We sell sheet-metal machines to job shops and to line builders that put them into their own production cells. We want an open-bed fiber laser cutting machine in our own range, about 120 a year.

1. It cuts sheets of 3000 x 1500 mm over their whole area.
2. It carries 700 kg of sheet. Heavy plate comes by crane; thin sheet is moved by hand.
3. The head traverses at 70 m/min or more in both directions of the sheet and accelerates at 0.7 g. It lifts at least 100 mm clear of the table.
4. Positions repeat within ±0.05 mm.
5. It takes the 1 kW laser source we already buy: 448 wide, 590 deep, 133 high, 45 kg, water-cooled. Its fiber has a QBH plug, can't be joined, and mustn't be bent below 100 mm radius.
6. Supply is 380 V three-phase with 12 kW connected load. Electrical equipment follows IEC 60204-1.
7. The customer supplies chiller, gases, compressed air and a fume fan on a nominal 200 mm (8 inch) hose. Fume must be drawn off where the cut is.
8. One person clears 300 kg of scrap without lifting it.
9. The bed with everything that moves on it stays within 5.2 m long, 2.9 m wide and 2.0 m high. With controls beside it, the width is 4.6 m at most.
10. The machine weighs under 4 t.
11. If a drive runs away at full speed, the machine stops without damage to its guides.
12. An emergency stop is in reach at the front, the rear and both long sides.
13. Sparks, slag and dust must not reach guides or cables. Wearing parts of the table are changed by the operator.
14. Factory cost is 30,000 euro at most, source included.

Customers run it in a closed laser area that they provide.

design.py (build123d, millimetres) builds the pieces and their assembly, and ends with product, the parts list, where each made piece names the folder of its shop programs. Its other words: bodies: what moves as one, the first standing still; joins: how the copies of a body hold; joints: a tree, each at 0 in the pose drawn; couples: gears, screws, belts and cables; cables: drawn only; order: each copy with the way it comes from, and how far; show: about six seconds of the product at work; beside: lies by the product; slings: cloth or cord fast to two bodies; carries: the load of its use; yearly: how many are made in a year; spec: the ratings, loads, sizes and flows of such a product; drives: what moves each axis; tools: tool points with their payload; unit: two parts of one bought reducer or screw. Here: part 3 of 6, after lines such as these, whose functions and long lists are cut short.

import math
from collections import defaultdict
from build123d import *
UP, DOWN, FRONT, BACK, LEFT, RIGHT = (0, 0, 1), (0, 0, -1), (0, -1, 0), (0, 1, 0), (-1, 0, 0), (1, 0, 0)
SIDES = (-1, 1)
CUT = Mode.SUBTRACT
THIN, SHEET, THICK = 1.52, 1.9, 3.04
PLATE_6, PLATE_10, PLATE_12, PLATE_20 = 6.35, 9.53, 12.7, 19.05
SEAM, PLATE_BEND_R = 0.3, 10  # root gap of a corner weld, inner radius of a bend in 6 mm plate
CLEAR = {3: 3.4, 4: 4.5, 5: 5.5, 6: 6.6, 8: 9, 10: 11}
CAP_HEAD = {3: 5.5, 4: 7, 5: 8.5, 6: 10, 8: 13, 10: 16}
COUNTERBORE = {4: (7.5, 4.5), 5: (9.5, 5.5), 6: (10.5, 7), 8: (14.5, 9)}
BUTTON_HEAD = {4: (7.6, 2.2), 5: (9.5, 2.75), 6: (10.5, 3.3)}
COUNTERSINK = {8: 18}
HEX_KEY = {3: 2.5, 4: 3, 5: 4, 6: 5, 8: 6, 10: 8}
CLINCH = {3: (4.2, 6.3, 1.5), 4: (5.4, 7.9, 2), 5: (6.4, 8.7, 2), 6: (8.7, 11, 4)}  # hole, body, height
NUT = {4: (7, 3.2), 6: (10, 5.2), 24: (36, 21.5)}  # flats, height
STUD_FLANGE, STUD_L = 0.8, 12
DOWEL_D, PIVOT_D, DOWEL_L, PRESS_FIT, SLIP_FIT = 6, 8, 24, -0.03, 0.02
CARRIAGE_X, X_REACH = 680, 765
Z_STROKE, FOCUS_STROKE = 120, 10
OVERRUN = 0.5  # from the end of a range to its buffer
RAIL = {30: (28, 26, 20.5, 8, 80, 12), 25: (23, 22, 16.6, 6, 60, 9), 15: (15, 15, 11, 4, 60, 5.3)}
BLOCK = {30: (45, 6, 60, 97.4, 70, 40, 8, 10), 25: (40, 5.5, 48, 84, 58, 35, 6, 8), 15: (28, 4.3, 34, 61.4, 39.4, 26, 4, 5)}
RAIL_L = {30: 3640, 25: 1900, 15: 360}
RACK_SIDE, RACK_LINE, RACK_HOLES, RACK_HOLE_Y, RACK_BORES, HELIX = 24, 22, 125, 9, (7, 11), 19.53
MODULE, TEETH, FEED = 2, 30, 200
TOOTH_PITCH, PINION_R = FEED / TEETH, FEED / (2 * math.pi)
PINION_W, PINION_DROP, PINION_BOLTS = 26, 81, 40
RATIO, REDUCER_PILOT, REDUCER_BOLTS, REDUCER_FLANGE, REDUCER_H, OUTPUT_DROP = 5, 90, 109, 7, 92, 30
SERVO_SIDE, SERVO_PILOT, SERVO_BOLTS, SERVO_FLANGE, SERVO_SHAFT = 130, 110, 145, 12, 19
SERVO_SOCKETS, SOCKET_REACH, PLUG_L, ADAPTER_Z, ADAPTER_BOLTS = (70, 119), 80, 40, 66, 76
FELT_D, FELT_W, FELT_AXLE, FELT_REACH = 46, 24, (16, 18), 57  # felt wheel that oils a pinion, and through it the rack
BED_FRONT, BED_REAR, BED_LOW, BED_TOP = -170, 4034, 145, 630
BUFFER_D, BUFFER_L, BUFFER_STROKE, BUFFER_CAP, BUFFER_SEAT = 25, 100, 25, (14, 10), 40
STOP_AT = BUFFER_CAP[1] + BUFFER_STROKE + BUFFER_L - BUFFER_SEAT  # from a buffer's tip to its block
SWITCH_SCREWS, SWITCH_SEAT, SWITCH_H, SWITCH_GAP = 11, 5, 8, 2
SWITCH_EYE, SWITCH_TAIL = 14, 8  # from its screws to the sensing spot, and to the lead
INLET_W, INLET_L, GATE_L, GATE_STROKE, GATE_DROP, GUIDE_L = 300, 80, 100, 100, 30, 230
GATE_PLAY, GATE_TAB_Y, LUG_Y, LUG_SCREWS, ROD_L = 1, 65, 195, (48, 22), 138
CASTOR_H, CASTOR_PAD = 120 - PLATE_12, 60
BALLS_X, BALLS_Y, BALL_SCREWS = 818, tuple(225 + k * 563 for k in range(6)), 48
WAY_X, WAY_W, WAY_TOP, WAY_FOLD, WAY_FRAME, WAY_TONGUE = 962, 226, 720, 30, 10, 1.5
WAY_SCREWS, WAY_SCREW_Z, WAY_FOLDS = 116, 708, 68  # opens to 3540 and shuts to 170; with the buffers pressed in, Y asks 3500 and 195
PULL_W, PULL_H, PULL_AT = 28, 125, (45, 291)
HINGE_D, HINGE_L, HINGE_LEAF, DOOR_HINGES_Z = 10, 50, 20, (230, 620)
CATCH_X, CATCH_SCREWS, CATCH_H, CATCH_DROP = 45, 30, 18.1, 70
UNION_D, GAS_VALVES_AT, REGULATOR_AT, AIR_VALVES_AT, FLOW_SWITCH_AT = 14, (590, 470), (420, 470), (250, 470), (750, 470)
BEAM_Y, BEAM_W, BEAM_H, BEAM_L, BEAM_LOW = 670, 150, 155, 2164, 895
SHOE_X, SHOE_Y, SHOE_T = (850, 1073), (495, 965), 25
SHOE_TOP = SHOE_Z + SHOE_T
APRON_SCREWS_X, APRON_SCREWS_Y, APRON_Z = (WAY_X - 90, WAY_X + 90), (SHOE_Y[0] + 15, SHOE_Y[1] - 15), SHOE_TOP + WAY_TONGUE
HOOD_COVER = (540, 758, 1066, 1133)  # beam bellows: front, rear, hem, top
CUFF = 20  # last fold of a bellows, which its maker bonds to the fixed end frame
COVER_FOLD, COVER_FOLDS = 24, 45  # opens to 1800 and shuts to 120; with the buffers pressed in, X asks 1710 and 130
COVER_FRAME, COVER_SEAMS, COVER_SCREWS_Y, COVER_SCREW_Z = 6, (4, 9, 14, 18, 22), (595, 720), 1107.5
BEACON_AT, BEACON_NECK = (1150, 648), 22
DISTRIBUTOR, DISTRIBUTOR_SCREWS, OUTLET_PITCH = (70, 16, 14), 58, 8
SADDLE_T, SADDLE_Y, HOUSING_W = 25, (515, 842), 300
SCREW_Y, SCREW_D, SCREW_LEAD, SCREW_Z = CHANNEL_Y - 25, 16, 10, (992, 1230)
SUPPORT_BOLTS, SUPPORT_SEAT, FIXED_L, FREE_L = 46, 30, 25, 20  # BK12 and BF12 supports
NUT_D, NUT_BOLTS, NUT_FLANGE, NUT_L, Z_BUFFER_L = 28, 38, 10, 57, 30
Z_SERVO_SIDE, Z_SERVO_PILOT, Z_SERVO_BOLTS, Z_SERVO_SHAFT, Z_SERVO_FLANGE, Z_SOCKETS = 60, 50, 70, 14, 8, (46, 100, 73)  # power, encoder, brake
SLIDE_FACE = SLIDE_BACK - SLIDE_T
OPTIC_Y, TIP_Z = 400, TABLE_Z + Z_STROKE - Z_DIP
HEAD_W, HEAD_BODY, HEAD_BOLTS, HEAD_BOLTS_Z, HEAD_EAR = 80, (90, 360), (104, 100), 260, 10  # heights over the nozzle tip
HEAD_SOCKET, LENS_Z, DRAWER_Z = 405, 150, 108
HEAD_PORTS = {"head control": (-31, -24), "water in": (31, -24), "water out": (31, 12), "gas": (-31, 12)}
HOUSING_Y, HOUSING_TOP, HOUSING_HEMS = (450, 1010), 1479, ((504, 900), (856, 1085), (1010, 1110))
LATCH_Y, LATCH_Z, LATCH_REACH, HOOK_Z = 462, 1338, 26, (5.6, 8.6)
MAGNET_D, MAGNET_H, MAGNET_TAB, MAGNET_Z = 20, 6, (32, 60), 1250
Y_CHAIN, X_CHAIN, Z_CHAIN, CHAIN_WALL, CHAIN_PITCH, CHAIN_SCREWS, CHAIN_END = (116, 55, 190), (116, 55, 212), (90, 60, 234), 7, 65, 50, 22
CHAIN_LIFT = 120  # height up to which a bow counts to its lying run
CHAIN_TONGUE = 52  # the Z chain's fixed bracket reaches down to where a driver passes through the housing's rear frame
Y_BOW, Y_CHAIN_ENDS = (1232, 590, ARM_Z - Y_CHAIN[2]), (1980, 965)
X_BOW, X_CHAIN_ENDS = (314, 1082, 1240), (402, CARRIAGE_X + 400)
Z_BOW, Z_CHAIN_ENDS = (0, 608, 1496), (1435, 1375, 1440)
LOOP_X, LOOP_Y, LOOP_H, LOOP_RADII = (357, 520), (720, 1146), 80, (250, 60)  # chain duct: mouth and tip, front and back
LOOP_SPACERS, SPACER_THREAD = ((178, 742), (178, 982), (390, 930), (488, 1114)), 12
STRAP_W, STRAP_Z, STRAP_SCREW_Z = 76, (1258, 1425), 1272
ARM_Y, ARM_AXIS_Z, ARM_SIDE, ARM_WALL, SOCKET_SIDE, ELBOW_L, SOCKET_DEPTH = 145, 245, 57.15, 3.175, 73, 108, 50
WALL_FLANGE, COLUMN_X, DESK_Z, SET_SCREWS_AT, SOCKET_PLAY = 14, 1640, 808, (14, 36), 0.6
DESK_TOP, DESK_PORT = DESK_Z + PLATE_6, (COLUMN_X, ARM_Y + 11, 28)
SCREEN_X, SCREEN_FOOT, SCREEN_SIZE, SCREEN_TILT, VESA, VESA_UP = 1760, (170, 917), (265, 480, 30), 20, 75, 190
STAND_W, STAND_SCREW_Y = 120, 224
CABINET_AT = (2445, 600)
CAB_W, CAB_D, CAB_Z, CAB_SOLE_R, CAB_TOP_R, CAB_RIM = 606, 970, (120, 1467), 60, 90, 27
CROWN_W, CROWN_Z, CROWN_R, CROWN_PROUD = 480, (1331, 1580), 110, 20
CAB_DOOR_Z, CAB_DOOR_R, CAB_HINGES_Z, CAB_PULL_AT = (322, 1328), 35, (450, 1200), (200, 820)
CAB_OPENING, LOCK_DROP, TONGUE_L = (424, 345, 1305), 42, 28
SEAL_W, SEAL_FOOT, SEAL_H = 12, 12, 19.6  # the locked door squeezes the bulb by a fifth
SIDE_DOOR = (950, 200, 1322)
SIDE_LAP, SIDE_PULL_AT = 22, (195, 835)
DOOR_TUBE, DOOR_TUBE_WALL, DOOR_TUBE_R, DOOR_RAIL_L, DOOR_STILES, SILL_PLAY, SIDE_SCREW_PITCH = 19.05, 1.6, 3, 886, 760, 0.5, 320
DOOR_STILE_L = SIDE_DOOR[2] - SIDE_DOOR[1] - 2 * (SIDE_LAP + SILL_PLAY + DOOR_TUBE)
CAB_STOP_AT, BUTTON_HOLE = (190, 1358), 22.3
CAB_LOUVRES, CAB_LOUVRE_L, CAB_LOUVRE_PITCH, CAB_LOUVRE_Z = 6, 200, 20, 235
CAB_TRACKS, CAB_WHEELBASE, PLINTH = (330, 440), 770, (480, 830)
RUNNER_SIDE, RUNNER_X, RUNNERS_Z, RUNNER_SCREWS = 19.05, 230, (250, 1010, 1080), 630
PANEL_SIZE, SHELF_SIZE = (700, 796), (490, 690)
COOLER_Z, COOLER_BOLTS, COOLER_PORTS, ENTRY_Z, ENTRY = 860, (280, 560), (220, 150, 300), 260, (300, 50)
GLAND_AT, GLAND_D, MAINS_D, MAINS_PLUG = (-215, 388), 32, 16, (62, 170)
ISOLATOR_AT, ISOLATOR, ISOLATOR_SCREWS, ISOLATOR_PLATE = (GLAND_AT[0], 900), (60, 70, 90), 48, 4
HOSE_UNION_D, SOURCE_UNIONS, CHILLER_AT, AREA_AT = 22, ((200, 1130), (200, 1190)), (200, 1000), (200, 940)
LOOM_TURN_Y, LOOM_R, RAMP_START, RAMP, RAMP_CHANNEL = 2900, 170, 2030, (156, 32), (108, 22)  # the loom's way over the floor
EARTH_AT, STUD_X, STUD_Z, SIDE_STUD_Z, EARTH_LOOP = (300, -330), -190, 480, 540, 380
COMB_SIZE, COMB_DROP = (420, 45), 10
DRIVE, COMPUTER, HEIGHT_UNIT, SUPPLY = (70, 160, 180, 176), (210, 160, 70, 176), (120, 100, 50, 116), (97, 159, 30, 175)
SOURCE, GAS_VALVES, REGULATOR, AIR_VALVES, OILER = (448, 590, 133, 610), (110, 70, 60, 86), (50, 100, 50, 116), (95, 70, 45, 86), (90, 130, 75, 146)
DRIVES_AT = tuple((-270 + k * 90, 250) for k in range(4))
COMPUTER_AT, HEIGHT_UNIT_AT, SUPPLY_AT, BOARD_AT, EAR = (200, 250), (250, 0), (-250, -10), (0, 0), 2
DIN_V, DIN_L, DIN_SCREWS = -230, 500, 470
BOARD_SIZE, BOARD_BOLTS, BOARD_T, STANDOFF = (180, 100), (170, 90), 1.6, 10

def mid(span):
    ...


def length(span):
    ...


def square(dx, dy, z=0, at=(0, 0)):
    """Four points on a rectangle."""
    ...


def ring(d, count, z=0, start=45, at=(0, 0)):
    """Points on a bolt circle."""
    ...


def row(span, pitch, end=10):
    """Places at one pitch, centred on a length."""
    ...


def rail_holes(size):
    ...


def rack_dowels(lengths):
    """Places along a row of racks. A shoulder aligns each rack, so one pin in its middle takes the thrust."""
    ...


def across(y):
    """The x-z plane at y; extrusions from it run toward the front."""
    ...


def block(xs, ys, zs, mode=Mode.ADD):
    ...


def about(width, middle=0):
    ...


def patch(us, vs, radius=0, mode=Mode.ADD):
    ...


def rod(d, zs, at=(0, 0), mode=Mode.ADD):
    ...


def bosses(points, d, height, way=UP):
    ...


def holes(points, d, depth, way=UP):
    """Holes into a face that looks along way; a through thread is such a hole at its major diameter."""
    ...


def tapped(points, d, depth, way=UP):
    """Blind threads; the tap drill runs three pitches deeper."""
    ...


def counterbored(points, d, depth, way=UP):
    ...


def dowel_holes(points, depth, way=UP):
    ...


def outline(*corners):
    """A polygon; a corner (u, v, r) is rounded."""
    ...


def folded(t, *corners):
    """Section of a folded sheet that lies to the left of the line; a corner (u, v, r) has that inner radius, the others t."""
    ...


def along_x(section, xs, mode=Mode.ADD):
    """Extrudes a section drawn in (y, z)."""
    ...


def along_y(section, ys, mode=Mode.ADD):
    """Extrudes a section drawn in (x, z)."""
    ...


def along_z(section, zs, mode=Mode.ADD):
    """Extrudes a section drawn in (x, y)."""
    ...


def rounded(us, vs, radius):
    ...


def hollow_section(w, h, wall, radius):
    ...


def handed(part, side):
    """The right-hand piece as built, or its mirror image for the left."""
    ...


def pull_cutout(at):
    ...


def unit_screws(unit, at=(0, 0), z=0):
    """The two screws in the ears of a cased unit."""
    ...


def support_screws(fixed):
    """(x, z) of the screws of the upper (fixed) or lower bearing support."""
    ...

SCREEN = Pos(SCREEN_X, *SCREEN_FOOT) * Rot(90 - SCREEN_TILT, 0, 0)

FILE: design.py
def make_screen_stand():
    knee, top = [(SCREEN * Pos(0, v, -SCREEN_SIZE[2])).position for v in (-25, VESA_UP + 60)]
    with BuildPart() as stand:
        along_x(folded(PLATE_6, (top.Y, top.Z), (knee.Y, knee.Z, PLATE_BEND_R), (knee.Y, DESK_TOP, PLATE_BEND_R), (STAND_SCREW_Y + 19, DESK_TOP)), about(STAND_W, SCREEN_X))
        holes([(x, STAND_SCREW_Y, DESK_TOP) for x in about(VESA, SCREEN_X)], CLEAR[5], PLATE_6, DOWN)
        with Locations(SCREEN):
            holes(square(VESA, VESA, -SCREEN_SIZE[2], (0, VESA_UP)), CLEAR[4], PLATE_6)  # VESA 75
    return stand.part


# ---------------------------------------------------------------- cabinet

def side_door_screws(x):
    w, low, top = SIDE_DOOR
    return [(x, y, mid((low, top)) + v) for y in about(w - SIDE_LAP, CAB_D / 2) for v in row(top - low, SIDE_SCREW_PITCH)]


def cabinet_profile(grow=0):
    """The cabinet's side view."""
    return outline((-grow, 0), (CAB_D + grow, 0), (CAB_D + grow, CAB_Z[1] + grow, CAB_TOP_R + grow), (-grow, CAB_Z[1] + grow, CAB_TOP_R + grow))


def make_cabinet_side():
    """One side with half of the floor; turned about, it is the other."""
    w, low, top = SIDE_DOOR
    with BuildPart() as side:
        along_y(folded(THIN, (0, CAB_Z[0]), (CAB_W / 2, CAB_Z[0], CAB_SOLE_R), (CAB_W / 2, CAB_Z[1] + 10)), (-THIN, CAB_D + THIN))
        along_x(cabinet_profile(THIN), (0, CAB_W), Mode.INTERSECT)
        along_x(rounded(about(w - 2 * SIDE_LAP, CAB_D / 2), (low + SIDE_LAP, top - SIDE_LAP), 8), about(10, CAB_W / 2), CUT)
        holes(side_door_screws(CAB_W / 2), CLINCH[5][0], THIN, RIGHT)
    return side.part


def cabinet_wall(proud, top_reach):
    """A front or back wall that rolls over into the roof and fits between the sides."""
    low = CAB_Z[0] + THIN + SEAM
    with BuildPart(mode=Mode.PRIVATE) as wall:
        along_x(folded(THIN, (top_reach, CAB_Z[1] + proud), (-proud, CAB_Z[1] + proud, CAB_TOP_R - THIN), (-proud, CAB_Z[0])), about(CAB_W))
        along_y(rounded(about(CAB_W - 2 * THIN), (low, 2 * CAB_Z[1]), CAB_SOLE_R), (-10, CAB_D), Mode.INTERSECT)
    return wall.part


def make_cabinet_front():
    w, low, top = CAB_OPENING
    with BuildPart() as front:
        add(cabinet_wall(0, CAB_D / 2))
        with BuildSketch(Plane.XZ):
            patch(about(w), (low, top), 8)
            with Locations((0, CAB_LOUVRE_Z)), GridLocations(1, CAB_LOUVRE_PITCH, 1, CAB_LOUVRES):
                SlotOverall(CAB_LOUVRE_L, 5)
            patch(about(50, CAB_STOP_AT[0]), about(34, CAB_STOP_AT[1]), 5)
        extrude(amount=-THIN, mode=CUT)
    return front.part


def make_cabinet_back():
    w, h, pitch = COOLER_PORTS
    with BuildPart() as back:
        add(cabinet_wall(0, CAB_D / 2))
        with BuildSketch(Plane.XZ):
            with Locations(*[(0, z) for z in about(pitch, COOLER_Z)]):
                RectangleRounded(w, h, 8)
            with Locations((0, ENTRY_Z)):
                RectangleRounded(*ENTRY, 12)
            with Locations((0, COOLER_Z)), GridLocations(*COOLER_BOLTS, 2, 2):
                Circle(CLEAR[6] / 2)
            with Locations(GLAND_AT):
                Circle(GLAND_D / 2 + 0.25)
            with Locations(*SOURCE_UNIONS):
                Circle(HOSE_UNION_D / 2 + 0.25)
            with Locations(CHILLER_AT, AREA_AT, ISOLATOR_AT):
                Circle(UNION_D / 2 + 0.25)
            with Locations(ISOLATOR_AT), GridLocations(ISOLATOR_SCREWS, ISOLATOR_SCREWS, 2, 2):
                Circle(CLEAR[4] / 2)
        extrude(amount=-THIN, mode=CUT)
    return back.part


def make_cabinet_rim():
    with BuildPart() as rim:
        add(cabinet_wall(THIN, CAB_D / 2))
        along_y(rounded(about(CAB_W - 2 * CAB_RIM), (CAB_Z[0] + CAB_RIM, 2 * CAB_Z[1]), CAB_SOLE_R - 20), (-10, CAB_D), CUT)
    return rim.part


def make_crown():
    (low, top), front, back = CROWN_Z, -CROWN_PROUD, CAB_D + CROWN_PROUD
    with BuildPart() as crown:
        along_x(folded(THIN, (back, low), (back, top, CROWN_R - THIN), (front, top, CROWN_R - THIN), (front, low)), about(CROWN_W - 2 * THIN))
        holes([(CAB_STOP_AT[0], front, CAB_STOP_AT[1])], BUTTON_HOLE, THIN, FRONT)
    return crown.part


def make_crown_cheek():
    (low, top), front, back = CROWN_Z, -CROWN_PROUD, CAB_D + CROWN_PROUD
    with BuildPart() as cheek:
        along_x(outline((back, low), (back, top, CROWN_R), (front, top, CROWN_R), (front, low), (0, low), (0, CAB_Z[1], CAB_TOP_R - 1), (CAB_D, CAB_Z[1], CAB_TOP_R - 1), (CAB_D, low)), about(THIN))
    return cheek.part


def make_crown_mat():
    with BuildPart() as mat:
        along_z(rounded(about(CROWN_W - 50), about(CAB_D + 2 * (CROWN_PROUD - CROWN_R)), 10), (0, 2))
    return mat.part


def make_cabinet_door():
    (low, top), half = CAB_DOOR_Z, CROWN_W / 2
    with BuildPart() as door:
        with BuildSketch(Plane.XZ):
            add(outline((-half, top), (-half, low, CAB_DOOR_R), (half, low, CAB_DOOR_R), (half, top)))
            pull_cutout(CAB_PULL_AT)
        extrude(amount=-SHEET)
    return door.part


def make_cabinet_door_rim():
    (low, top), half = CAB_DOOR_Z, CROWN_W / 2
    with BuildPart() as rim:
        along_y(folded(SHEET, (-half, top), (-half, low, CAB_DOOR_R - SHEET), (half, low, CAB_DOOR_R - SHEET), (half, top)), (SHEET, CROWN_PROUD - 2))
    return rim.part


def make_side_door():
    w, low, top = SIDE_DOOR
    with BuildPart() as door:
        with BuildSketch(Plane.YZ):
            patch(about(w, CAB_D / 2), (low, top), 5)
            pull_cutout(SIDE_PULL_AT)
        extrude(amount=SHEET / 2, both=True)
        holes(side_door_screws(SHEET / 2), CLEAR[5], SHEET, RIGHT)
    return door.part


def make_door_tube(reach):
    """Two rails and two stiles inside a side door keep it flat; the lower rail sets it on the sill while it is screwed on"""
    with BuildPart() as tube:
        along_z(hollow_section(DOOR_TUBE, DOOR_TUBE, DOOR_TUBE_WALL, DOOR_TUBE_R), about(reach))
    return tube.part


def make_side_door_rail():
    return make_door_tube(DOOR_RAIL_L)


def make_side_door_stile():
    return make_door_tube(DOOR_STILE_L)


def make_runner():
    with BuildPart() as runner:
        block(about(RUNNER_SIDE), about(CAB_D - 2 * THIN), about(RUNNER_SIDE))
        tapped([(0, y, RUNNER_SIDE / 2) for y in about(RUNNER_SCREWS)], 5, 10)
    return runner.part


def cabinet_castors(z):
    return [(x, y, z) for track, y in zip(CAB_TRACKS, about(CAB_WHEELBASE, CAB_D / 2)) for x in about(track)]


def make_plinth():
    """Spreads the castors' load into the thin floor, and keeps the tall cabinet upright on a 10 degree slope"""
    with BuildPart() as plinth:
        along_z(rounded(about(PLINTH[0]), about(PLINTH[1], CAB_D / 2), 10), (0, PLATE_12))
        holes(cabinet_castors(PLATE_12), 12, PLATE_12)
    return plinth.part


def make_cable_comb():
    """Strain relief inside the cable entry; the ties through its slots are not drawn"""
    w, reach = COMB_SIZE
    with BuildPart() as comb:
        with BuildSketch():
            patch(about(w), (-reach, 0), 3)
            patch(about(ENTRY[0] + 10), about(20), 3, CUT)
            with Locations(*[(x, 16 - reach) for x in row(ENTRY[0], 20)]):
                SlotOverall(14, 6, rotation=90, mode=CUT)
        extrude(amount=-THICK)
    return comb.part


PANEL_UNITS = [*[("Servo drive", DRIVE, at) for at in DRIVES_AT], ("Computer", COMPUTER, COMPUTER_AT), ("Height controller", HEIGHT_UNIT, HEIGHT_UNIT_AT), ("Power supply", SUPPLY, SUPPLY_AT)]


def board_screws(z=0, at=(0, 0)):
    return [(at[0] + i * BOARD_BOLTS[0] / 2, v, z) for i in (-1, 0, 1) for v in about(BOARD_BOLTS[1], at[1])]


def make_mounting_panel():
    with BuildPart() as panel:
        along_z(rounded(about(PANEL_SIZE[0]), about(PANEL_SIZE[1]), 5), (-THICK, 0))
        holes(square(RUNNER_SCREWS, length(RUNNERS_Z)), CLEAR[5], THICK)
        holes([p for _, unit, at in PANEL_UNITS for p in unit_screws(unit, at)] + [(u, DIN_V, 0) for u in about(DIN_SCREWS)], CLINCH[4][0], THICK)
        holes(board_screws(at=BOARD_AT), 3, THICK)
        holes([(*EARTH_AT, 0)], CLINCH[5][0], THICK)
    return panel.part


def make_source_shelf():
    with BuildPart() as shelf:
        along_z(rounded(about(SHELF_SIZE[0]), about(SHELF_SIZE[1]), 5), (-THICK, 0))
        holes(square(2 * RUNNER_X, RUNNER_SCREWS), CLEAR[5], THICK)
        holes(unit_screws(SOURCE), CLINCH[4][0], THICK)
    return shelf.part


def make_terminal_board():
    with BuildPart() as board:
        block(about(BOARD_SIZE[0]), about(BOARD_SIZE[1]), (0, BOARD_T))
        holes(board_screws(BOARD_T), 3.2, BOARD_T)
    return board.part


# ---------------------------------------------------------------- bought: fasteners

def hex_socket(key, top, depth):
    along_z(outline(*[p[:2] for p in ring(key / math.cos(math.pi / 6), 6, start=0)]), (top - depth, top), CUT)


def hexagon(flats, zs):
    along_z(outline(*[p[:2] for p in ring(flats / math.cos(math.pi / 6), 6, start=0)]), zs)


def turned(*corners):
    """Revolves a half section drawn in (radius, z)."""
    revolve(Plane.XZ * outline(*corners), Axis.Z)


def make_cap_screw(d, reach):
    with BuildPart() as screw:
        turned((0, -reach), (d / 2, -reach), (d / 2, 0), (CAP_HEAD[d] / 2, 0), (CAP_HEAD[d] / 2, d), (0, d))
        hex_socket(HEX_KEY[d], d, 0.55 * d)
    return screw.part


def make_button_screw(d, reach):
    head, height = BUTTON_HEAD[d]
    with BuildPart() as screw:
        turned((0, -reach), (d / 2, -reach), (d / 2, 0), (head / 2, 0), (head / 2, 0.25 * height), (0.27 * head, height), (0, height))
        hex_socket(HEX_KEY[d - 1], height, 0.6 * height)
    return screw.part


def make_countersunk_screw(d, reach):
    head = COUNTERSINK[d] / 2 - 0.04
    with BuildPart() as screw:
        turned((0, -reach), (d / 2, -reach), (d / 2, d / 2 - head), (head, 0), (0, 0))
        hex_socket(HEX_KEY[d] - 1, 0, 0.4 * d)
    return screw.part


def make_set_screw(reach):
    with BuildPart() as screw:
        rod(8, (-reach, 0))
        hex_socket(4, 0, 3)
    return screw.part


def make_dowel(d):
    with BuildPart() as dowel:
        rod(d, (0, DOWEL_L))
        chamfer(dowel.edges().filter_by(GeomType.CIRCLE), d / 10)
    return dowel.part


def make_clinch_nut(d):
    hole, body, height = CLINCH[d]
    with BuildPart() as nut:
        turned((d / 2, -0.9), (hole / 2, -0.9), (hole / 2, 0), (body / 2, 0), (body / 2, height), (d / 2, height))
    return nut.part


def make_nut(d):
    flats, height = NUT[d]
    with BuildPart() as nut:
        hexagon(flats, (0, height))
        rod(d, (0, height), mode=CUT)
    return nut.part


def make_earth_stud():
    """The wire's ring lug under its nut is not drawn"""
    with BuildPart() as pin:
        turned((0, 0), (3.75, 0), (3.75, STUD_FLANGE), (3, STUD_FLANGE), (3, STUD_L), (0, STUD_L))
    return pin.part


def make_standoff():
    with BuildPart() as standoff:
        hexagon(5.5, (0, STANDOFF))
        rod(3, (-6, 0))
        rod(3, (3, STANDOFF), mode=CUT)
    return standoff.part


def make_duct_spacer():
    with BuildPart() as spacer:
        hexagon(10, (0, LOOP_H))
        holes([(0, 0, LOOP_H)], 5, SPACER_THREAD)
        holes([(0, 0, 0)], 5, SPACER_THREAD, DOWN)
    return spacer.part


# ---------------------------------------------------------------- bought: guides and drives

def rail_section(size, play=0):
    width, h, waist = RAIL[size][:3]
    w, n = width / 2 + play, waist / 2 + play
    flank = [(w, -play), (w, 0.45 * h), (n, 0.58 * h), (n, 0.68 * h), (w, 0.8 * h), (w, 0.95 * h + play), (w - 0.05 * h, h + play)]
    return outline(*flank, *[(-u, v) for u, v in flank[::-1]])


def make_rail(size):
    _, height, _, screw, _, sink = RAIL[size]
    points = [(x, 0, height) for x in rail_holes(size)]
    with BuildPart() as rail:
        along_x(rail_section(size), about(RAIL_L[size]))
        holes(points, CLEAR[screw], height)
        holes(points, CAP_HEAD[screw] + 1, sink)
    return rail.part


def make_block(size):
    height, gap, width, reach, steel, pattern, thread, depth = BLOCK[size]
    with BuildPart() as runner:
        block(about(steel), about(width), (gap, height))
        block(about(reach), about(width - 1.5), (gap, height - 2))  # end caps with their wipers
        along_x(rail_section(size, 0.05), about(reach), CUT)
        holes(square(pattern, pattern, height), thread, depth)
    return runner.part


def make_rack(reach):
    """Origin at one end of its back; the teeth look along y."""
    flank, root = math.tan(math.radians(20)) / math.cos(math.radians(HELIX)), RACK_LINE - 1.25 * MODULE
    skew = RACK_SIDE * math.tan(math.radians(HELIX))
    gap = [(-TOOTH_PITCH / 4 - MODULE * flank, RACK_SIDE), (1.25 * MODULE * flank - TOOTH_PITCH / 4, root)]
    gap += [(-u, v) for u, v in gap[::-1]]
    teeth = [(k * TOOTH_PITCH + u - skew / 2, v) for k in range(-2, round(reach / TOOTH_PITCH) + 3) for u, v in gap]
    with BuildPart() as rack:
        add(Solid.extrude(Face(Wire.make_polygon([(teeth[0][0], 0), (teeth[-1][0], 0), *teeth[::-1]])), (skew, 0, RACK_SIDE)))
        block((0, reach), about(3 * RACK_SIDE), about(3 * RACK_SIDE), Mode.INTERSECT)
        for d, depth in zip(RACK_BORES, (RACK_SIDE, COUNTERBORE[6][1])):
            holes([(reach / 2 + x, RACK_HOLE_Y, RACK_SIDE) for x in row(reach, RACK_HOLES)], d, depth)
        dowel_holes([(x, RACK_HOLE_Y, RACK_SIDE) for x in rack_dowels([reach])], RACK_SIDE)
    return rack.part


def make_pinion():
    """Flange pinion in the reducer's frame; its flanks are chords of the involute"""
    twist = math.degrees(PINION_W * math.tan(math.radians(HELIX)) / PINION_R)
    flank = [(PINION_R - 1.25 * MODULE, 1.9), (PINION_R, 1.55), (PINION_R + MODULE, 0.6)]
    tooth = [(r, -half / r) for r, half in flank] + [(r, half / r) for r, half in flank[::-1]]
    rim = [Vector(r, 0, -PINION_DROP).rotate(Axis.Z, math.degrees(a) + k * 360 / TEETH - 90 - twist * RACK_SIDE / 2 / PINION_W + twist / PINION_W) for k in range(TEETH) for r, a in tooth]
    with BuildPart() as pinion:
        add(Solid.extrude_linear_with_rotation(Face(Wire.make_polygon(rim)), (0, 0, -PINION_DROP), (0, 0, PINION_W), twist))
        rod(56, (PINION_W - PINION_DROP, -OUTPUT_DROP))
        rod(19.96, (-OUTPUT_DROP, 5 - OUTPUT_DROP))  # pilot
        counterbored(ring(PINION_BOLTS, 6, -PINION_DROP, 0), 6, PINION_DROP, DOWN)
    return pinion.part


def make_felt_wheel():
    """Lubricating felt gear on its hollow axle, origin at the axle's shoulder; one solid, drawn at the roots of its teeth"""
    d, drop = FELT_AXLE
    with BuildPart() as wheel:
        rod(6, (-12, 0))
        rod(d, (0, drop))
        rod(FELT_D, (drop, drop + FELT_W))
    return wheel.part


def make_oil_distributor():
    """The oil enters at its +x end and leaves by six metering valves on top."""
    reach, w, h = DISTRIBUTOR
    with BuildPart() as distributor:
        along_z(rounded(about(reach), about(w), 2), (0, h))
        bosses([((k - 2.5) * OUTLET_PITCH, 0, h) for k in range(6)], 7, 6)
        holes([(x, 0, h) for x in about(DISTRIBUTOR_SCREWS)], CLEAR[4], h)
    return distributor.part


def make_reducer_housing():
    """Origin in the middle of its mounting face."""
    with BuildPart() as housing:
        turned((0, -20), (REDUCER_PILOT / 2 - 1, -20), (REDUCER_PILOT / 2 - 0.02, -19), (REDUCER_PILOT / 2 - 0.02, 0), (59, 0), (59, REDUCER_FLANGE), (47, REDUCER_FLANGE), (47, ADAPTER_Z), (0, ADAPTER_Z))
        rod(59.96, (ADAPTER_Z, ADAPTER_Z + 4))
        rod(63.1, (-20, 38.1), mode=CUT)
        rod(44.1, (42, REDUCER_H), mode=CUT)
        rod(20, (0, REDUCER_H), mode=CUT)
        holes(ring(REDUCER_BOLTS, 8, REDUCER_FLANGE, 22.5), CLEAR[5], REDUCER_FLANGE)
        holes(ring(ADAPTER_BOLTS, 4, ADAPTER_Z), 6, 16)
    return housing.part

def make_motor_adapter():
    with BuildPart() as adapter:
        along_z(rounded(about(SERVO_SIDE), about(SERVO_SIDE), 8), (ADAPTER_Z, REDUCER_H))
        rod(60, (ADAPTER_Z, REDUCER_H), mode=CUT)
        rod(SERVO_PILOT, (REDUCER_H - 7, REDUCER_H), mode=CUT)
        counterbored(ring(ADAPTER_BOLTS, 4, REDUCER_H - 7), 6, REDUCER_H)
        holes(ring(SERVO_BOLTS, 4, REDUCER_H), 8, 18)
        holes([(-15, SERVO_SIDE / 2, REDUCER_H - 16)], 8, SERVO_SIDE, BACK)  # lets a key reach the clamp hub
    return adapter.part


def make_reducer_output():
    with BuildPart() as output:
        rod(63, (-OUTPUT_DROP, 38))
        rod(16.2, (14, 38), mode=CUT)
        holes([(0, 0, -OUTPUT_DROP)], 20, 6, DOWN)
        holes(ring(PINION_BOLTS, 6, -OUTPUT_DROP, 0), 6, 13, DOWN)
    return output.part


def keyed_shaft(d, zs, mode=Mode.ADD):
    """A shaft end with its DIN 6885 key, or the bore for one."""
    rod(d, zs, mode=mode)
    block((0, d / 2 + 2), about(5 if d < 17 else 6), zs, mode)


def make_reducer_input():
    with BuildPart() as sun:
        turned((0, 15), (8, 15), (8, 42.1), (22, 42.1), (22, REDUCER_H - 8), (0, REDUCER_H - 8))
        keyed_shaft(SERVO_SHAFT, (REDUCER_H - 41, REDUCER_H - 8), CUT)
        block((-22, 0), about(1.5), (REDUCER_H - 28, REDUCER_H), CUT)  # slit of the clamp hub
    return sun.part


def servo_case(side, pilot, bolts, screw, flange, stack, shaft, sockets):
    """Square servo with its encoder cap and two or three keyed sockets; origin in the middle of the flange face."""
    along_z(rounded(about(side), about(side), side / 16), (0, stack))
    holes(ring(bolts + screw, 4, stack), 3.4 * screw, stack - flange)
    rod(pilot - 0.04, (-3, 0))
    rod(0.8 * side, (stack, stack + 36))
    bosses([(0, 0, z) for z in sockets], side / 6 + 8, side / 2 + 15, RIGHT)
    holes([(side / 2 + 15, 0, z) for z in sockets], 12, 10, RIGHT)
    rod(0.5 * side + 1, (flange + 4, stack - 16), mode=CUT)
    rod(shaft + 6.06, (-3, stack), mode=CUT)
    holes(ring(bolts, 4, flange), CLEAR[screw], flange)


def servo_rotor(side, flange, stack, shaft, reach):
    rod(shaft + 6, (-3, stack - 1))
    rod(0.5 * side, (flange + 4.1, stack - 16.1))
    rod(shaft, (-reach, 0))
    keyed_shaft(shaft, (-reach, -14))


def make_servo_case():
    with BuildPart() as case:
        servo_case(SERVO_SIDE, SERVO_PILOT, SERVO_BOLTS, 8, SERVO_FLANGE, 101, SERVO_SHAFT, SERVO_SOCKETS)
    return case.part


def make_servo_rotor():
    with BuildPart() as rotor:
        servo_rotor(SERVO_SIDE, SERVO_FLANGE, 101, SERVO_SHAFT, 40)
    return rotor.part


def make_z_servo_case():
    with BuildPart() as case:
        servo_case(Z_SERVO_SIDE, Z_SERVO_PILOT, Z_SERVO_BOLTS, 5, Z_SERVO_FLANGE, 88, Z_SERVO_SHAFT, Z_SOCKETS)
    return case.part


def make_z_servo_rotor():
    with BuildPart() as rotor:
        servo_rotor(Z_SERVO_SIDE, Z_SERVO_FLANGE, 88, Z_SERVO_SHAFT, 30)
    return rotor.part


def make_plug():
    with BuildPart() as plug:
        turned((0, -9), (6, -9), (6, 0), (11, 0), (11, 12), (9, 12), (9, 30), (7, PLUG_L), (0, PLUG_L))
    return plug.part


def make_ball_screw():
    """Origin at the shoulder under the fixed bearing."""
    end = -length(SCREW_Z)
    with BuildPart() as screw:
        turned((0, end), (SCREW_D / 2, end), (SCREW_D / 2, 0), (6, 0), (6, 36), (5, 36), (5, 51), (0, 51))
        rod(10.01, (end - 11, end))  # k6 seats of the two bearings
        rod(12.01, (0, 21))
    return screw.part


def make_ball_nut():
    """Origin under the flange."""
    with BuildPart() as nut:
        rod(48, (0, NUT_FLANGE))
        block(about(48), about(40), (0, NUT_FLANGE), Mode.INTERSECT)
        rod(NUT_D - 0.03, (NUT_FLANGE - NUT_L, 0))
        rod(SCREW_D + 0.4, about(2 * NUT_L), mode=CUT)
        holes(ring(NUT_BOLTS, 4, NUT_FLANGE) + ring(NUT_BOLTS, 2, NUT_FLANGE, 0), CLEAR[5], NUT_FLANGE)
    return nut.part


def make_support(fixed):
    """BK12 or BF12 housing; origin on the screw's axis, in the middle of the lower face."""
    height, start, foot = (FIXED_L, SCREW_Z[1], 25) if fixed else (FREE_L, SCREW_Z[0] - FREE_L, 25)
    with BuildPart() as housing:
        block(about(60), (foot - SUPPORT_SEAT, foot), (0, height))
        block(about(35), (-18, foot), (0, height))
        rod(19, (0, height), mode=CUT)
        rod(26.06, (3.95, height - 3.95) if fixed else (height - 9, height), mode=CUT)
        holes([(x, foot - SUPPORT_SEAT, z - start) for x, z in support_screws(fixed)], CLEAR[5], SUPPORT_SEAT, FRONT)
    return housing.part


def make_fixed_bearing():
    """The turning part of the angular-contact pair, with its two spacer collars."""
    with BuildPart() as bearing:
        turned((6, 0), (9, 0), (9, 4), (13, 4), (13, FIXED_L - 4), (9, FIXED_L - 4), (9, FIXED_L), (6, FIXED_L))
    return bearing.part


def make_ring(outer, inner, height):
    with BuildPart() as collar:
        turned((inner / 2, 0), (outer / 2, 0), (outer / 2, height), (inner / 2, height))
    return collar.part


def make_z_buffer():
    with BuildPart() as buffer:
        turned((13.5, 0), (17, 0), (17, 15), (14, 22), (14, Z_BUFFER_L), (9, Z_BUFFER_L), (9, 1), (13.5, 1))
    return buffer.part


def make_gate_cylinder():
    """ISO 6432, bore 16; origin at the shoulder of its nose."""
    with BuildPart() as barrel:
        turned((3.05, -16), (8, -16), (8, 0), (11, 0), (11, GATE_STROKE + 56), (0, GATE_STROKE + 56), (0, GATE_STROKE + 32.5), (8, GATE_STROKE + 32.5), (8, 19.5), (3.05, 19.5))
    return barrel.part


def make_gate_piston():
    with BuildPart() as piston:
        turned((0, -ROD_L), (3, -ROD_L), (3, 20), (7.95, 20), (7.95, 32), (0, 32))
    return piston.part


def make_screw_locknut():
    with BuildPart() as nut:
        rod(17, (0, 2))
        block(about(19), about(19), (2, 10))
        rod(12, (0, 10), mode=CUT)
    return nut.part


def make_coupling():
    with BuildPart() as coupling:
        turned((5, 0), (16, 0), (16, 14), (12, 14), (12, 21), (16, 21), (16, 35), (5, 35))
        keyed_shaft(Z_SERVO_SHAFT, (17, 35), CUT)
        for zs in ((0, 11), (24, 35)):
            block((-16, 0), about(1.5), zs, CUT)
    return coupling.part


def make_buffer():
    """Hydraulic shock absorber, origin at the mouth of its stop block; body and plunger are drawn as one solid"""
    nose, (d, h) = BUFFER_L - BUFFER_SEAT, BUFFER_CAP
    with BuildPart() as buffer:
        rod(BUFFER_D, (-BUFFER_SEAT, nose))
        rod(8, (nose, nose + BUFFER_STROKE))
        turned((0, STOP_AT - h), (d / 2, STOP_AT - h), (d / 2, STOP_AT, 1), (0, STOP_AT))
    return buffer.part


def make_limit_switch():
    with BuildPart() as switch:
        block((-SWITCH_EYE - 8, SWITCH_TAIL), about(18), (0, SWITCH_H))
        holes([(0, y, SWITCH_H) for y in about(SWITCH_SCREWS)], CLEAR[3], SWITCH_H)
        block(about(7), about(18), (SWITCH_SEAT, SWITCH_H), CUT)
    return switch.part


# ---------------------------------------------------------------- bought: bellows and chains

def pleats(span, count, crest, fold):
    """Section of a pleated cloth 1 thick, drawn as (along, height)."""
    line = [(span[0] + k * length(span) / (2 * count), crest - (fold - 1) * (k % 2)) for k in range(2 * count + 1)]
    return Face(Wire.make_polygon([(u, v - 1) for u, v in line] + line[::-1]))


def make_way_cover(rear):
    """Flat bellows from its fixed frame at y = 0 to the frame whose tongue lies under the apron; the stiffeners that ride on the rail are not drawn"""
    reach = BED_REAR - SHOE_Y[1] if rear else SHOE_Y[0] - BED_FRONT
    low = WAY_TOP - WAY_FOLD
    with BuildPart() as cover:
        along_x(pleats((WAY_FRAME, reach - WAY_FRAME), WAY_FOLDS, WAY_TOP, WAY_FOLD), about(WAY_W))
        block(about(WAY_W), (WAY_FRAME, WAY_FRAME + 1), (WAY_TOP - CUFF, WAY_TOP))
        block(about(WAY_W), (reach - WAY_FRAME, reach), (low, SHOE_TOP))
        block(about(WAY_W), (reach - WAY_FRAME, reach + 28), (SHOE_TOP, APRON_Z))
        holes([(x - WAY_X, reach + APRON_SCREWS_Y[0] - SHOE_Y[0], APRON_Z) for x in APRON_SCREWS_X], CLEAR[6], WAY_TONGUE)
    return cover.part


def make_way_cover_frame():
    """The end frame of a way cover that stays on the bed's end plate."""
    with BuildPart() as end:
        block(about(WAY_W), (0, WAY_FRAME), (WAY_TOP - WAY_FOLD, WAY_TOP))
        holes([(x, 0, WAY_SCREW_Z) for x in about(WAY_SCREWS)], 5, 8, FRONT)
    return end.part


def cover_frame(xs, d):
    front, rear, _, top = HOOD_COVER
    block(xs, (front, rear), (HOUSING_HEMS[1][1] + 8, top))
    holes([(xs[1], y, COVER_SCREW_Z) for y in COVER_SCREWS_Y], d, COVER_FRAME, RIGHT)


def make_beam_cover_frame():
    """The end frame of a beam bellows that stays on the beam's end."""
    with BuildPart() as end:
        cover_frame(about(COVER_FRAME), 5)
    return end.part


def cover_reach(side):
    return BEAM_L / 2 - HOUSING_W / 2 - side * CARRIAGE_X


def make_beam_cover(side):
    """Bellows over the beam, from its frame on the housing at x = 0 to the beam's end."""
    front, rear, hem, top = HOOD_COVER
    reach = cover_reach(side)
    pitch = (reach - 2 * COVER_FRAME) / COVER_FOLDS

    def arch(x, inset):
        corners = [(front + inset, hem), (front + inset, top - inset), (rear - inset, top - inset), (rear - inset, hem)]
        inside = [(rear - inset - 1, hem), (rear - inset - 1, top - inset - 1), (front + inset + 1, top - inset - 1), (front + inset + 1, hem)]
        return Wire.make_polygon([(x, y, z) for y, z in corners + inside])

    with BuildPart() as cover:
        add(Solid.make_loft([arch(COVER_FRAME + k * pitch / 2, (COVER_FOLD - 1) * (k % 2)) for k in range(2 * COVER_FOLDS + 1)], ruled=True))
        for fold in COVER_SEAMS:  # clamp frames that join its lengths
            along_x(folded(4, (rear + 2, hem), (rear + 2, top + 2, 0.5), (front - 2, top + 2, 0.5), (front - 2, hem)), about(2, COVER_FRAME + fold * pitch))
        cover_frame((0, COVER_FRAME), CLEAR[5])
        block((reach - COVER_FRAME - 1, reach - COVER_FRAME), (front, rear), (top - CUFF, top))
    return handed(cover.part, side)


def chain_band(chain, runs):
    """A closed cable chain about the middle of its bow: the bow lies toward -x, the runs go toward +x at -y and +y."""
    width, height, radius = chain
    for inset, mode in ((0, Mode.ADD), (CHAIN_WALL, CUT)):
        outer, inner = radius - inset, radius - height + inset
        with BuildSketch(mode=Mode.PRIVATE) as side:
            Circle(outer)
            Circle(inner, mode=CUT)
            patch((0, radius), about(2 * radius), mode=CUT)
            patch((0, runs[0]), (-outer, -inner))
            patch((0, runs[1]), (inner, outer))
        along_z(side.sketch, about(width - 2 * inset), mode)
    joints = [Rot(0, 0, a) * Pos(0, radius) for a in range(0, 181, 20)]
    joints += [Pos(x, s * radius) for s, run in zip(SIDES, runs) for x in range(CHAIN_PITCH, int(run) - 2 * CHAIN_END, CHAIN_PITCH)]
    with Locations(*joints):
        Box(1.5, 3, width, mode=CUT)  # joints of the links


def chain_screws(chain, run, strand, inner=False):
    """The two screws of an end link, in the chain's frame; strand is -1 or 1."""
    return [(run - CHAIN_END, strand * (chain[2] - inner * chain[1]), z) for z in about(CHAIN_SCREWS)]


Y_RUNS = [y - Y_BOW[1] for y in Y_CHAIN_ENDS]
X_RUNS = [x - X_BOW[0] for x in X_CHAIN_ENDS]
Z_RUNS = [Z_BOW[2] - z for z in Z_CHAIN_ENDS]


def make_lying_chain(chain, runs, moving):
    """A chain is drawn as its lying run and its travelling bow"""
    with BuildPart() as part:
        chain_band(chain, runs)
        holes(chain_screws(chain, runs[0], -1), 5, CHAIN_WALL, FRONT)
        holes(chain_screws(chain, runs[1], 1), 5, CHAIN_WALL, BACK)
        split(bisect_by=across(CHAIN_LIFT - chain[2] + 0.1 * moving), keep=Keep.BOTTOM if moving else Keep.TOP)
    return part.part


def make_standing_chain(moving):
    """The Z chain is drawn as its standing arch and its travelling end link"""
    with BuildPart() as part:
        chain_band(Z_CHAIN, Z_RUNS)
        block((Z_RUNS[0], Z_RUNS[0] + CHAIN_TONGUE), (-Z_CHAIN[2], CHAIN_WALL - Z_CHAIN[2]), about(STRAP_W))
        holes(chain_screws(Z_CHAIN, Z_RUNS[0] + CHAIN_TONGUE, -1), 5, CHAIN_WALL, FRONT)
        holes(chain_screws(Z_CHAIN, Z_RUNS[1], 1, True), 5, CHAIN_WALL, FRONT)
        block((Z_RUNS[2] + moving, Z_RUNS[1]), (0, Z_CHAIN[2]), about(Z_CHAIN[0]), Mode.INTERSECT if moving else CUT)
    return part.part


# ---------------------------------------------------------------- bought: cutting head, origin at the nozzle's tip

HEAD_BACK = SLIDE_FACE - OPTIC_Y


def head_screws():
    return [(x, HEAD_BACK - HEAD_EAR, z) for x, z, _ in square(*HEAD_BOLTS, at=(0, HEAD_BOLTS_Z))]


def make_head_body():
    low, top = HEAD_BODY
    with BuildPart() as body:
        along_z(rounded(about(HEAD_W), about(2 * HEAD_BACK), 4), HEAD_BODY)
        turned((0, 26), (17, 26), (17, 38), (20, 38), (22, 50), (33, 50), (33, low), (0, low))  # height sensor
        turned((0, top), (19, top), (19, top + 10), (22, top + 10), (22, HEAD_SOCKET - 4), (16, HEAD_SOCKET), (0, HEAD_SOCKET))  # QBH socket
        for z in about(HEAD_BOLTS[1], HEAD_BOLTS_Z):
            along_y(rounded(about(HEAD_BOLTS[0] + 18), about(26, z), 8), (HEAD_BACK - HEAD_EAR, HEAD_BACK))
        holes(head_screws(), CLEAR[5], HEAD_EAR, FRONT)
        bosses([(*at, top) for at in HEAD_PORTS.values()], 13, 20)
        rod(20, (26, HEAD_SOCKET), mode=CUT)  # beam path
        rod(44.1, about(30 + 2 * (FOCUS_STROKE + OVERRUN), LENS_Z), mode=CUT)
        block((-30.05, 0), about(8.1), about(30 + 2 * (FOCUS_STROKE + OVERRUN), LENS_Z), CUT)
        rod(30, about(10, top - 60), mode=CUT)
        block(about(56), (-HEAD_BACK, 26), about(14, DRAWER_Z), CUT)
    return body.part


def make_focus_lens():
    with BuildPart() as carrier:
        rod(44, about(30, LENS_Z))
        block((-30, 0), about(8), about(30, LENS_Z))
        holes([(0, 0, LENS_Z + 15)], 30, 11)
        holes([(0, 0, LENS_Z - 15)], 30, 11, DOWN)
    return carrier.part


def make_collimator():
    with BuildPart() as lens:
        rod(30, about(10, HEAD_BODY[1] - 60))
    return lens.part


def make_window_drawer():
    with BuildPart() as drawer:
        block(about(56), (-HEAD_BACK, 26), about(14, DRAWER_Z))
        bosses([(x, -HEAD_BACK, DRAWER_Z) for x in about(40)], 11, 6, FRONT)
        holes([(0, 0, DRAWER_Z + 7)], 26, 5)
        holes([(0, 0, DRAWER_Z - 7)], 26, 5, DOWN)
    return drawer.part


def make_ceramic_ring():
    with BuildPart() as ceramic:
        turned((5, 15), (12, 15), (14, 20), (14, 26), (5, 26))
    return ceramic.part


def make_nozzle():
    with BuildPart() as nozzle:
        turned((0.75, 0), (2.5, 0), (14, 11), (14, 15), (5, 15), (0.75, 2))
    return nozzle.part


def make_fiber_plug():
    with BuildPart() as plug:
        turned((0, -40), (10, -40), (10, 0), (15, 0), (15, 70), (7, 110), (0, 110))
    return plug.part


# ---------------------------------------------------------------- bought: fittings

def make_levelling_foot():
    with BuildPart() as foot:
        turned((0, 0), (52, 0), (52, 18, 6), (22, 50, 6), (12, 50), (12, BED_LOW + 35), (0, BED_LOW + 35))
        hexagon(30, (50, 66))
    return foot.part


def make_castor():
    """Braked twin-wheel castor, origin where the stem leaves it; swivel and wheels are drawn as one solid"""
    with BuildPart() as castor:
        rod(12, (0, PLATE_12 - 0.7))
        rod(50, (-22, 0))
        along_x(outline((-25, -10), (25, -10), (48, -55, 10), (20, -85, 10), (-25, -40, 10)), about(16))
        for s in SIDES:
            bosses([(s * 8, 15, 40 - CASTOR_H)], 80, 24, (s, 0, 0))
    return castor.part


def make_loading_ball():
    with BuildPart() as unit:
        along_z(outline((0, -40, 7), (24, 0, 18), (0, 40, 7), (-24, 0, 18)), (0, 2))
        turned((0, 2), (16, 2), (16, 12, 4), (10, 19), (0, 19))
        with Locations((0, 0, 15)):
            Sphere(9.5)
        holes([(0, y, 2) for y in about(BALL_SCREWS)], CLEAR[4], 2)
    return unit.part


def make_hinge_half(moving):
    """Weld-on hinge, drawn open: the fixed half has the outer knuckles, the pin and a thick leaf that may stand on its edge."""
    r, knuckle = HINGE_D / 2, HINGE_L / 2 if moving else HINGE_L
    with BuildPart() as half:
        rod(HINGE_D, about(knuckle))
        block((2 - HINGE_LEAF, 0) if moving else (0, HINGE_LEAF), (-r, (2.5 if moving else 6) - r), about(knuckle))
        if moving:
            block((2 - HINGE_LEAF, -r - 0.5), (-r, 2.5 - r), about(HINGE_L))
            rod(4.1, about(HINGE_L), mode=CUT)
        else:
            block(about(HINGE_D + 1), about(HINGE_D), about(HINGE_L / 2 + 0.2), CUT)
            rod(4, about(HINGE_L))
    return half.part


def make_door_pull():
    with BuildPart() as pull:
        along_z(rounded(about(PULL_W), about(PULL_H), 12), (0, 5))
        along_z(rounded(about(PULL_W - 6.4), about(PULL_H - 14.4), 4), (-14, 0))
        along_z(rounded(about(PULL_W - 11), about(PULL_H - 24), 6), (-12, 5), CUT)
    return pull.part


def make_cabinet_lock():
    with BuildPart() as lock:
        add(make_door_pull())
        rod(19, (-14, 5), (0, -LOCK_DROP))
        rod(8.1, (-14, 5), (0, -LOCK_DROP), CUT)
    return lock.part


def make_lock_tongue():
    """Key barrel and the cam that lies behind the cabinet's front wall."""
    back = -CROWN_PROUD - THIN - 0.1
    with BuildPart() as tongue:
        rod(8, (back, 5))
        along_z(rounded((-8, TONGUE_L), about(16), 6), (back - 4, back))
        chamfer(tongue.faces().filter_by(Axis.Z).sort_by(Axis.Z)[1].outer_wire().edges(), 3)  # draws the door onto its seal
        block(about(1.5), about(6), (0, 5), CUT)
    return tongue.part


def make_door_seal(bulb):
    """The rigid foot or the soft bulb of the profile; the hollow bulb is drawn solid"""
    w, low, top = CAB_OPENING
    with BuildPart() as seal:
        for margin, mode in ((2 + SEAL_W, Mode.ADD), (2, CUT)):
            along_y(rounded(about(w + 2 * margin), (low - margin, top + margin), 8 + margin), (-SEAL_H, -SEAL_FOOT) if bulb else (-SEAL_FOOT, 0), mode)
    return seal.part


def make_filter_mat():
    with BuildPart() as mat:
        block(about(CAB_LOUVRE_L + 40), (0, 10), about(CAB_LOUVRES * CAB_LOUVRE_PITCH + 30))
    return mat.part


def make_desk_grommet():
    r = DESK_PORT[2] / 2 + 0.25
    with BuildPart() as grommet:
        turned((r - 1.5, -PLATE_6), (r, -PLATE_6), (r, 0), (r + 3, 0), (r + 3, 1.5), (r - 1.5, 1.5))
    return grommet.part


def make_magnet_catch():
    with BuildPart() as catch:
        block(about(CATCH_SCREWS + 10), about(14), (0, 2))
        block(about(CATCH_SCREWS - 10), about(14), (0, CATCH_H))
        holes([(x, 0, 2) for x in about(CATCH_SCREWS)], CLEAR[3], 2)
    return catch.part


def make_pot_magnet():
    with BuildPart() as magnet:
        turned((0, -6), (2.5, -6), (2.5, 0), (MAGNET_D / 2, 0), (MAGNET_D / 2, MAGNET_H), (0, MAGNET_H))
    return magnet.part


def make_hatch_switch():
    """Interlock inside the housing; its nose reaches over the seam and senses the steel of the shut hatch."""
    with BuildPart() as switch:
        along_z(rounded(about(CATCH_SCREWS + 10), about(16), 3), (0, 10))
        block(about(CATCH_SCREWS - 10), (0, 28), (4, 10))
        holes([(x, 0, 10) for x in about(CATCH_SCREWS)], 3, 10)
    return switch.part


def make_latch_plate():
    low, top = about(length(HOOK_Z) + 0.2, mid(HOOK_Z))
    with BuildPart() as plate:
        along_z(rounded(about(CATCH_SCREWS + 26), about(16), 5), (0, 2))
        turned((0, 0), (6, 0), (6, low), (3, low), (3, top), (5, top), (5, top + 1.5), (0, top + 1.5))
        holes([(x, 0, 2) for x in about(CATCH_SCREWS)], CLEAR[3], 2)
    return plate.part


def make_latch_hook():
    """Its weight keeps it on the neck of the knob; a finger lifts it."""
    with BuildPart() as hook:
        along_z(rounded(about(14), (-7, LATCH_REACH + 12), 6), HOOK_Z)
        along_z(rounded((-3.4, 14), (LATCH_REACH - 5.5, LATCH_REACH + 3.2), 1), HOOK_Z, CUT)
        rod(6.1, HOOK_Z, mode=CUT)
    return hook.part


def make_latch_knob():
    """Keeper of the hook, and the pull of the hatch."""
    low, top = about(length(HOOK_Z) + 1.2, mid(HOOK_Z))
    with BuildPart() as knob:
        turned((0, -4), (2.5, -4), (2.5, 0), (6, 0), (6, low), (3, low), (3, top), (7, top), (7, top + 8, 3), (0, top + 8))
    return knob.part


def make_beacon():
    with BuildPart() as beacon:
        turned((0, -14), (BEACON_NECK / 2, -14), (BEACON_NECK / 2, 0), (31, 0), (31, 86, 29), (0, 86))
    return beacon.part


def make_panel_nut(d):
    with BuildPart() as nut:
        hexagon(d + 5, (0, 5))
        rod(d, (0, 5), mode=CUT)
    return nut.part


def make_stop_button():
    with BuildPart() as button:
        turned((0, -47), (11, -47), (11, 0), (14.75, 0), (14.75, 11), (11, 11), (11, 20), (20, 20), (20, 34, 8), (0, 34))
    return button.part


def make_union():
    with BuildPart() as union:
        hexagon(19, (0, 6))
        rod(UNION_D, (-20, 20))
        rod(6, (-20, 20), mode=CUT)
    return union.part


def make_hose_union():
    """Bulkhead with two tails for hose of 13 bore; their worm-drive clips are not drawn"""
    with BuildPart() as union:
        hexagon(27, (0, 8))
        rod(HOSE_UNION_D, (-16, 0))
        rod(14, (-42, 34))
        rod(11, (-42, 34), mode=CUT)
    return union.part


def make_chiller_socket():
    with BuildPart() as socket:
        hexagon(19, (0, 4))
        rod(UNION_D, (-12, 0))
        turned((4.1, 4), (7, 4), (7, 15), (4.1, 15))
    return socket.part


def make_main_switch():
    """Origin on the outside of the wall that it hangs behind."""
    w, h, depth = ISOLATOR
    with BuildPart() as switch:
        along_z(rounded(about(w), about(h), 3), (-THIN - depth, -THIN))
        holes([(0, 0, -THIN)], 8.1, 20)
        holes(square(ISOLATOR_SCREWS, ISOLATOR_SCREWS, -THIN), 4, 9)
    return switch.part


def make_switch_plate():
    with BuildPart() as plate:
        along_z(rounded(about(64), about(64), 5), (0, ISOLATOR_PLATE))
        holes([(0, 0, ISOLATOR_PLATE)], 8.1, ISOLATOR_PLATE)
        holes(square(ISOLATOR_SCREWS, ISOLATOR_SCREWS, ISOLATOR_PLATE), CLEAR[4], ISOLATOR_PLATE)
    return plate.part


def make_switch_handle():
    with BuildPart() as handle:
        turned((0, -20), (4, -20), (4, ISOLATOR_PLATE + 0.1), (24, ISOLATOR_PLATE + 0.1), (24, 12, 2), (0, 12))
        along_z(rounded(about(12), about(46), 5), (10, 32))
        holes([(6, 0, 22)], 8.5, 12, RIGHT)  # takes the padlock
    return handle.part


def make_cable_ramp():
    """Tread-proof cover over fiber and leads, from behind the cabinet across the aisle to the chain tray"""
    (w, h), (gap, room) = RAMP, RAMP_CHANNEL
    half = [(gap / 2, room), (gap / 2, 0), (w / 2, 0), (w / 2, 4), (gap / 2, h, 8)]
    section = outline(*half, *[(-u, *rest) for u, *rest in half[::-1]])
    xs, y = (Y_BOW[0] + LOOM_R, CABINET_AT[0] - LOOM_R), LOOM_TURN_Y - LOOM_R
    with BuildPart() as ramp:
        along_y(Pos(CABINET_AT[0], 0) * section, (RAMP_START, y))
        revolve(across(y) * Pos(CABINET_AT[0], 0) * section, Axis((xs[1], y, 0), UP), 90)
        along_x(Pos(LOOM_TURN_Y, 0) * section, xs)
        revolve(Plane.YZ.offset(xs[0]) * Pos(LOOM_TURN_Y, 0) * section, Axis((xs[0], y, 0), UP), 45)
    return ramp.part


def make_mains_gland():
    with BuildPart() as gland:
        hexagon(36, (0, 8))
        turned((0, -12), (GLAND_D / 2, -12), (GLAND_D / 2, 8), (18, 8), (18, 34, 8), (0, 34))
        rod(MAINS_D, (-12, 34), mode=CUT)
    return gland.part


def make_mains_plug():
    """IEC 60309, five poles, 32 A; origin where the cable enters."""
    d, reach = MAINS_PLUG
    with BuildPart() as plug:
        turned((0, 0), (18, 0), (d / 2, 50), (d / 2, reach - 46), (28.5, reach - 46), (28.5, reach), (25, reach), (25, reach - 44), (0, reach - 44))
        bosses(ring(30, 5, reach - 44), 6, 40)
    return plug.part


def arm_socket(start, way):
    """The mouth for a tube of the support arm, with two set screws that press it on the far wall."""
    with Locations(Plane(origin=start, x_dir=BACK, z_dir=way)):
        block(about(ARM_SIDE + SOCKET_PLAY, SOCKET_PLAY / 2), about(ARM_SIDE + SOCKET_PLAY), (0, SOCKET_DEPTH), CUT)
        holes([(SOCKET_SIDE / 2, 0, z) for z in SET_SCREWS_AT], 8, SOCKET_SIDE / 2, RIGHT)


def make_arm_flange(bolts, screw):
    with BuildPart() as flange:
        along_z(rounded(about(bolts[0] + 24), about(bolts[1] + 24), 10), (0, WALL_FLANGE))
        along_z(rounded(about(SOCKET_SIDE), about(SOCKET_SIDE), 12), (0, WALL_FLANGE + SOCKET_DEPTH))
        arm_socket((0, 0, WALL_FLANGE), UP)
        rod(48, (0, WALL_FLANGE), mode=CUT)
        holes(square(*bolts, WALL_FLANGE), CLEAR[screw], WALL_FLANGE)
    return flange.part


def make_arm_elbow():
    half = SOCKET_SIDE / 2
    with BuildPart() as elbow:
        along_y(outline((-ELBOW_L, -half), (half - 28, -half), (half, 28 - half), (half, ELBOW_L), (-half, ELBOW_L), (-half, half), (-ELBOW_L, half)), about(SOCKET_SIDE))
        along_y(outline((-ELBOW_L, -24), (5, -24), (24, -5), (24, ELBOW_L), (-24, ELBOW_L), (-24, 24), (-ELBOW_L, 24)), about(48), CUT)
        arm_socket((SOCKET_DEPTH - ELBOW_L, 0, 0), LEFT)
        arm_socket((0, 0, ELBOW_L - SOCKET_DEPTH), UP)
        holes([(0, half, 10)], 36, half, BACK)  # cable outlet
    return elbow.part


def make_screen():
    w, h, t = SCREEN_SIZE
    with BuildPart() as screen:
        along_z(rounded(about(w), (0, h), 10), (-t, 0))
        block(about(w - 24), (36, h - 12), (-0.5, 0), CUT)
        holes(square(VESA, VESA, -t, (0, VESA_UP)), 4, 8, DOWN)
    return screen.part


def make_keyboard():
    with BuildPart() as keyboard:
        along_z(rounded(about(300), about(125), 6), (2, 14))
        block(about(150), about(110), (0, 2))
        with Locations((0, 0, 14)), GridLocations(20, 21, 14, 5):
            Box(17, 18, 6)
        holes([(x, 0, 0) for x in about(120)], 4, 8, DOWN)
    return keyboard.part


def make_mouse():
    with BuildPart() as mouse:
        along_z(rounded(about(100), about(60), 28), (0, 28))
        fillet(mouse.edges().group_by(Axis.Z)[-1], 20)
    return mouse.part


# ---------------------------------------------------------------- bought: equipment

def make_cased_unit(unit, vents=0):
    """A unit on two screw ears, with a terminal strip and rows of cooling slots on its face."""
    w, h, depth, pitch = unit
    with BuildPart() as case:
        along_z(rounded(about(w), about(h), 3), (0, depth))
        block(about(min(w, 40)), about(pitch + 14), (0, EAR))
        holes(unit_screws(unit, z=EAR), CLEAR[4], EAR)
        block(about(0.7 * w), about(14, 16 - h / 2), (depth - 6, depth), CUT)
        if vents:
            with Locations((0, h / 5, depth)), GridLocations(1, h / 2 / vents, 1, vents):
                Box(0.6 * w, 3, 4, mode=CUT)
    return case.part


def make_oil_pump():
    with BuildPart() as pump:
        add(make_cased_unit(OILER))
        bosses([(26, OILER[1] / 2, 50)], 32, 14, BACK)  # filler cap of the clear tank
    return pump.part


def make_din_rail():
    """Top-hat rail 35 x 7.5, EN 60715."""
    with BuildPart() as rail:
        along_x(outline((-13.5, 0), (13.5, 0), (13.5, 6.5), (17.5, 6.5), (17.5, 7.5), (12.5, 7.5), (12.5, 1), (-12.5, 1), (-12.5, 7.5), (-17.5, 7.5), (-17.5, 6.5), (-13.5, 6.5)), about(DIN_L))
        holes([(x, 0, 1) for x in about(DIN_SCREWS)], CLEAR[4], 1)
    return rail.part


def make_din_unit(unit):
    w, h, depth, _ = unit
    with BuildPart() as case:
        block(about(w), about(h), (4, 0.65 * depth))
        block(about(w), about(45), (4, depth))
        block(about(w), about(35), (6.5, 7.5), CUT)
        block(about(w), about(31), (0, 7.5), CUT)
    return case.part


def make_cooler():
    w, h = COOLER_BOLTS
    with BuildPart() as cooler:
        along_z(rounded(about(w + 40), about(h + 50), 12), (0, 150))
        with Locations((0, 0, 150)), GridLocations(1, COOLER_PORTS[2], 1, 2), GridLocations(1, 22, 1, 8):
            Box(w - 40, 9, 12, mode=CUT)
        holes(square(w, h), 6, 14, DOWN)
    return cooler.part
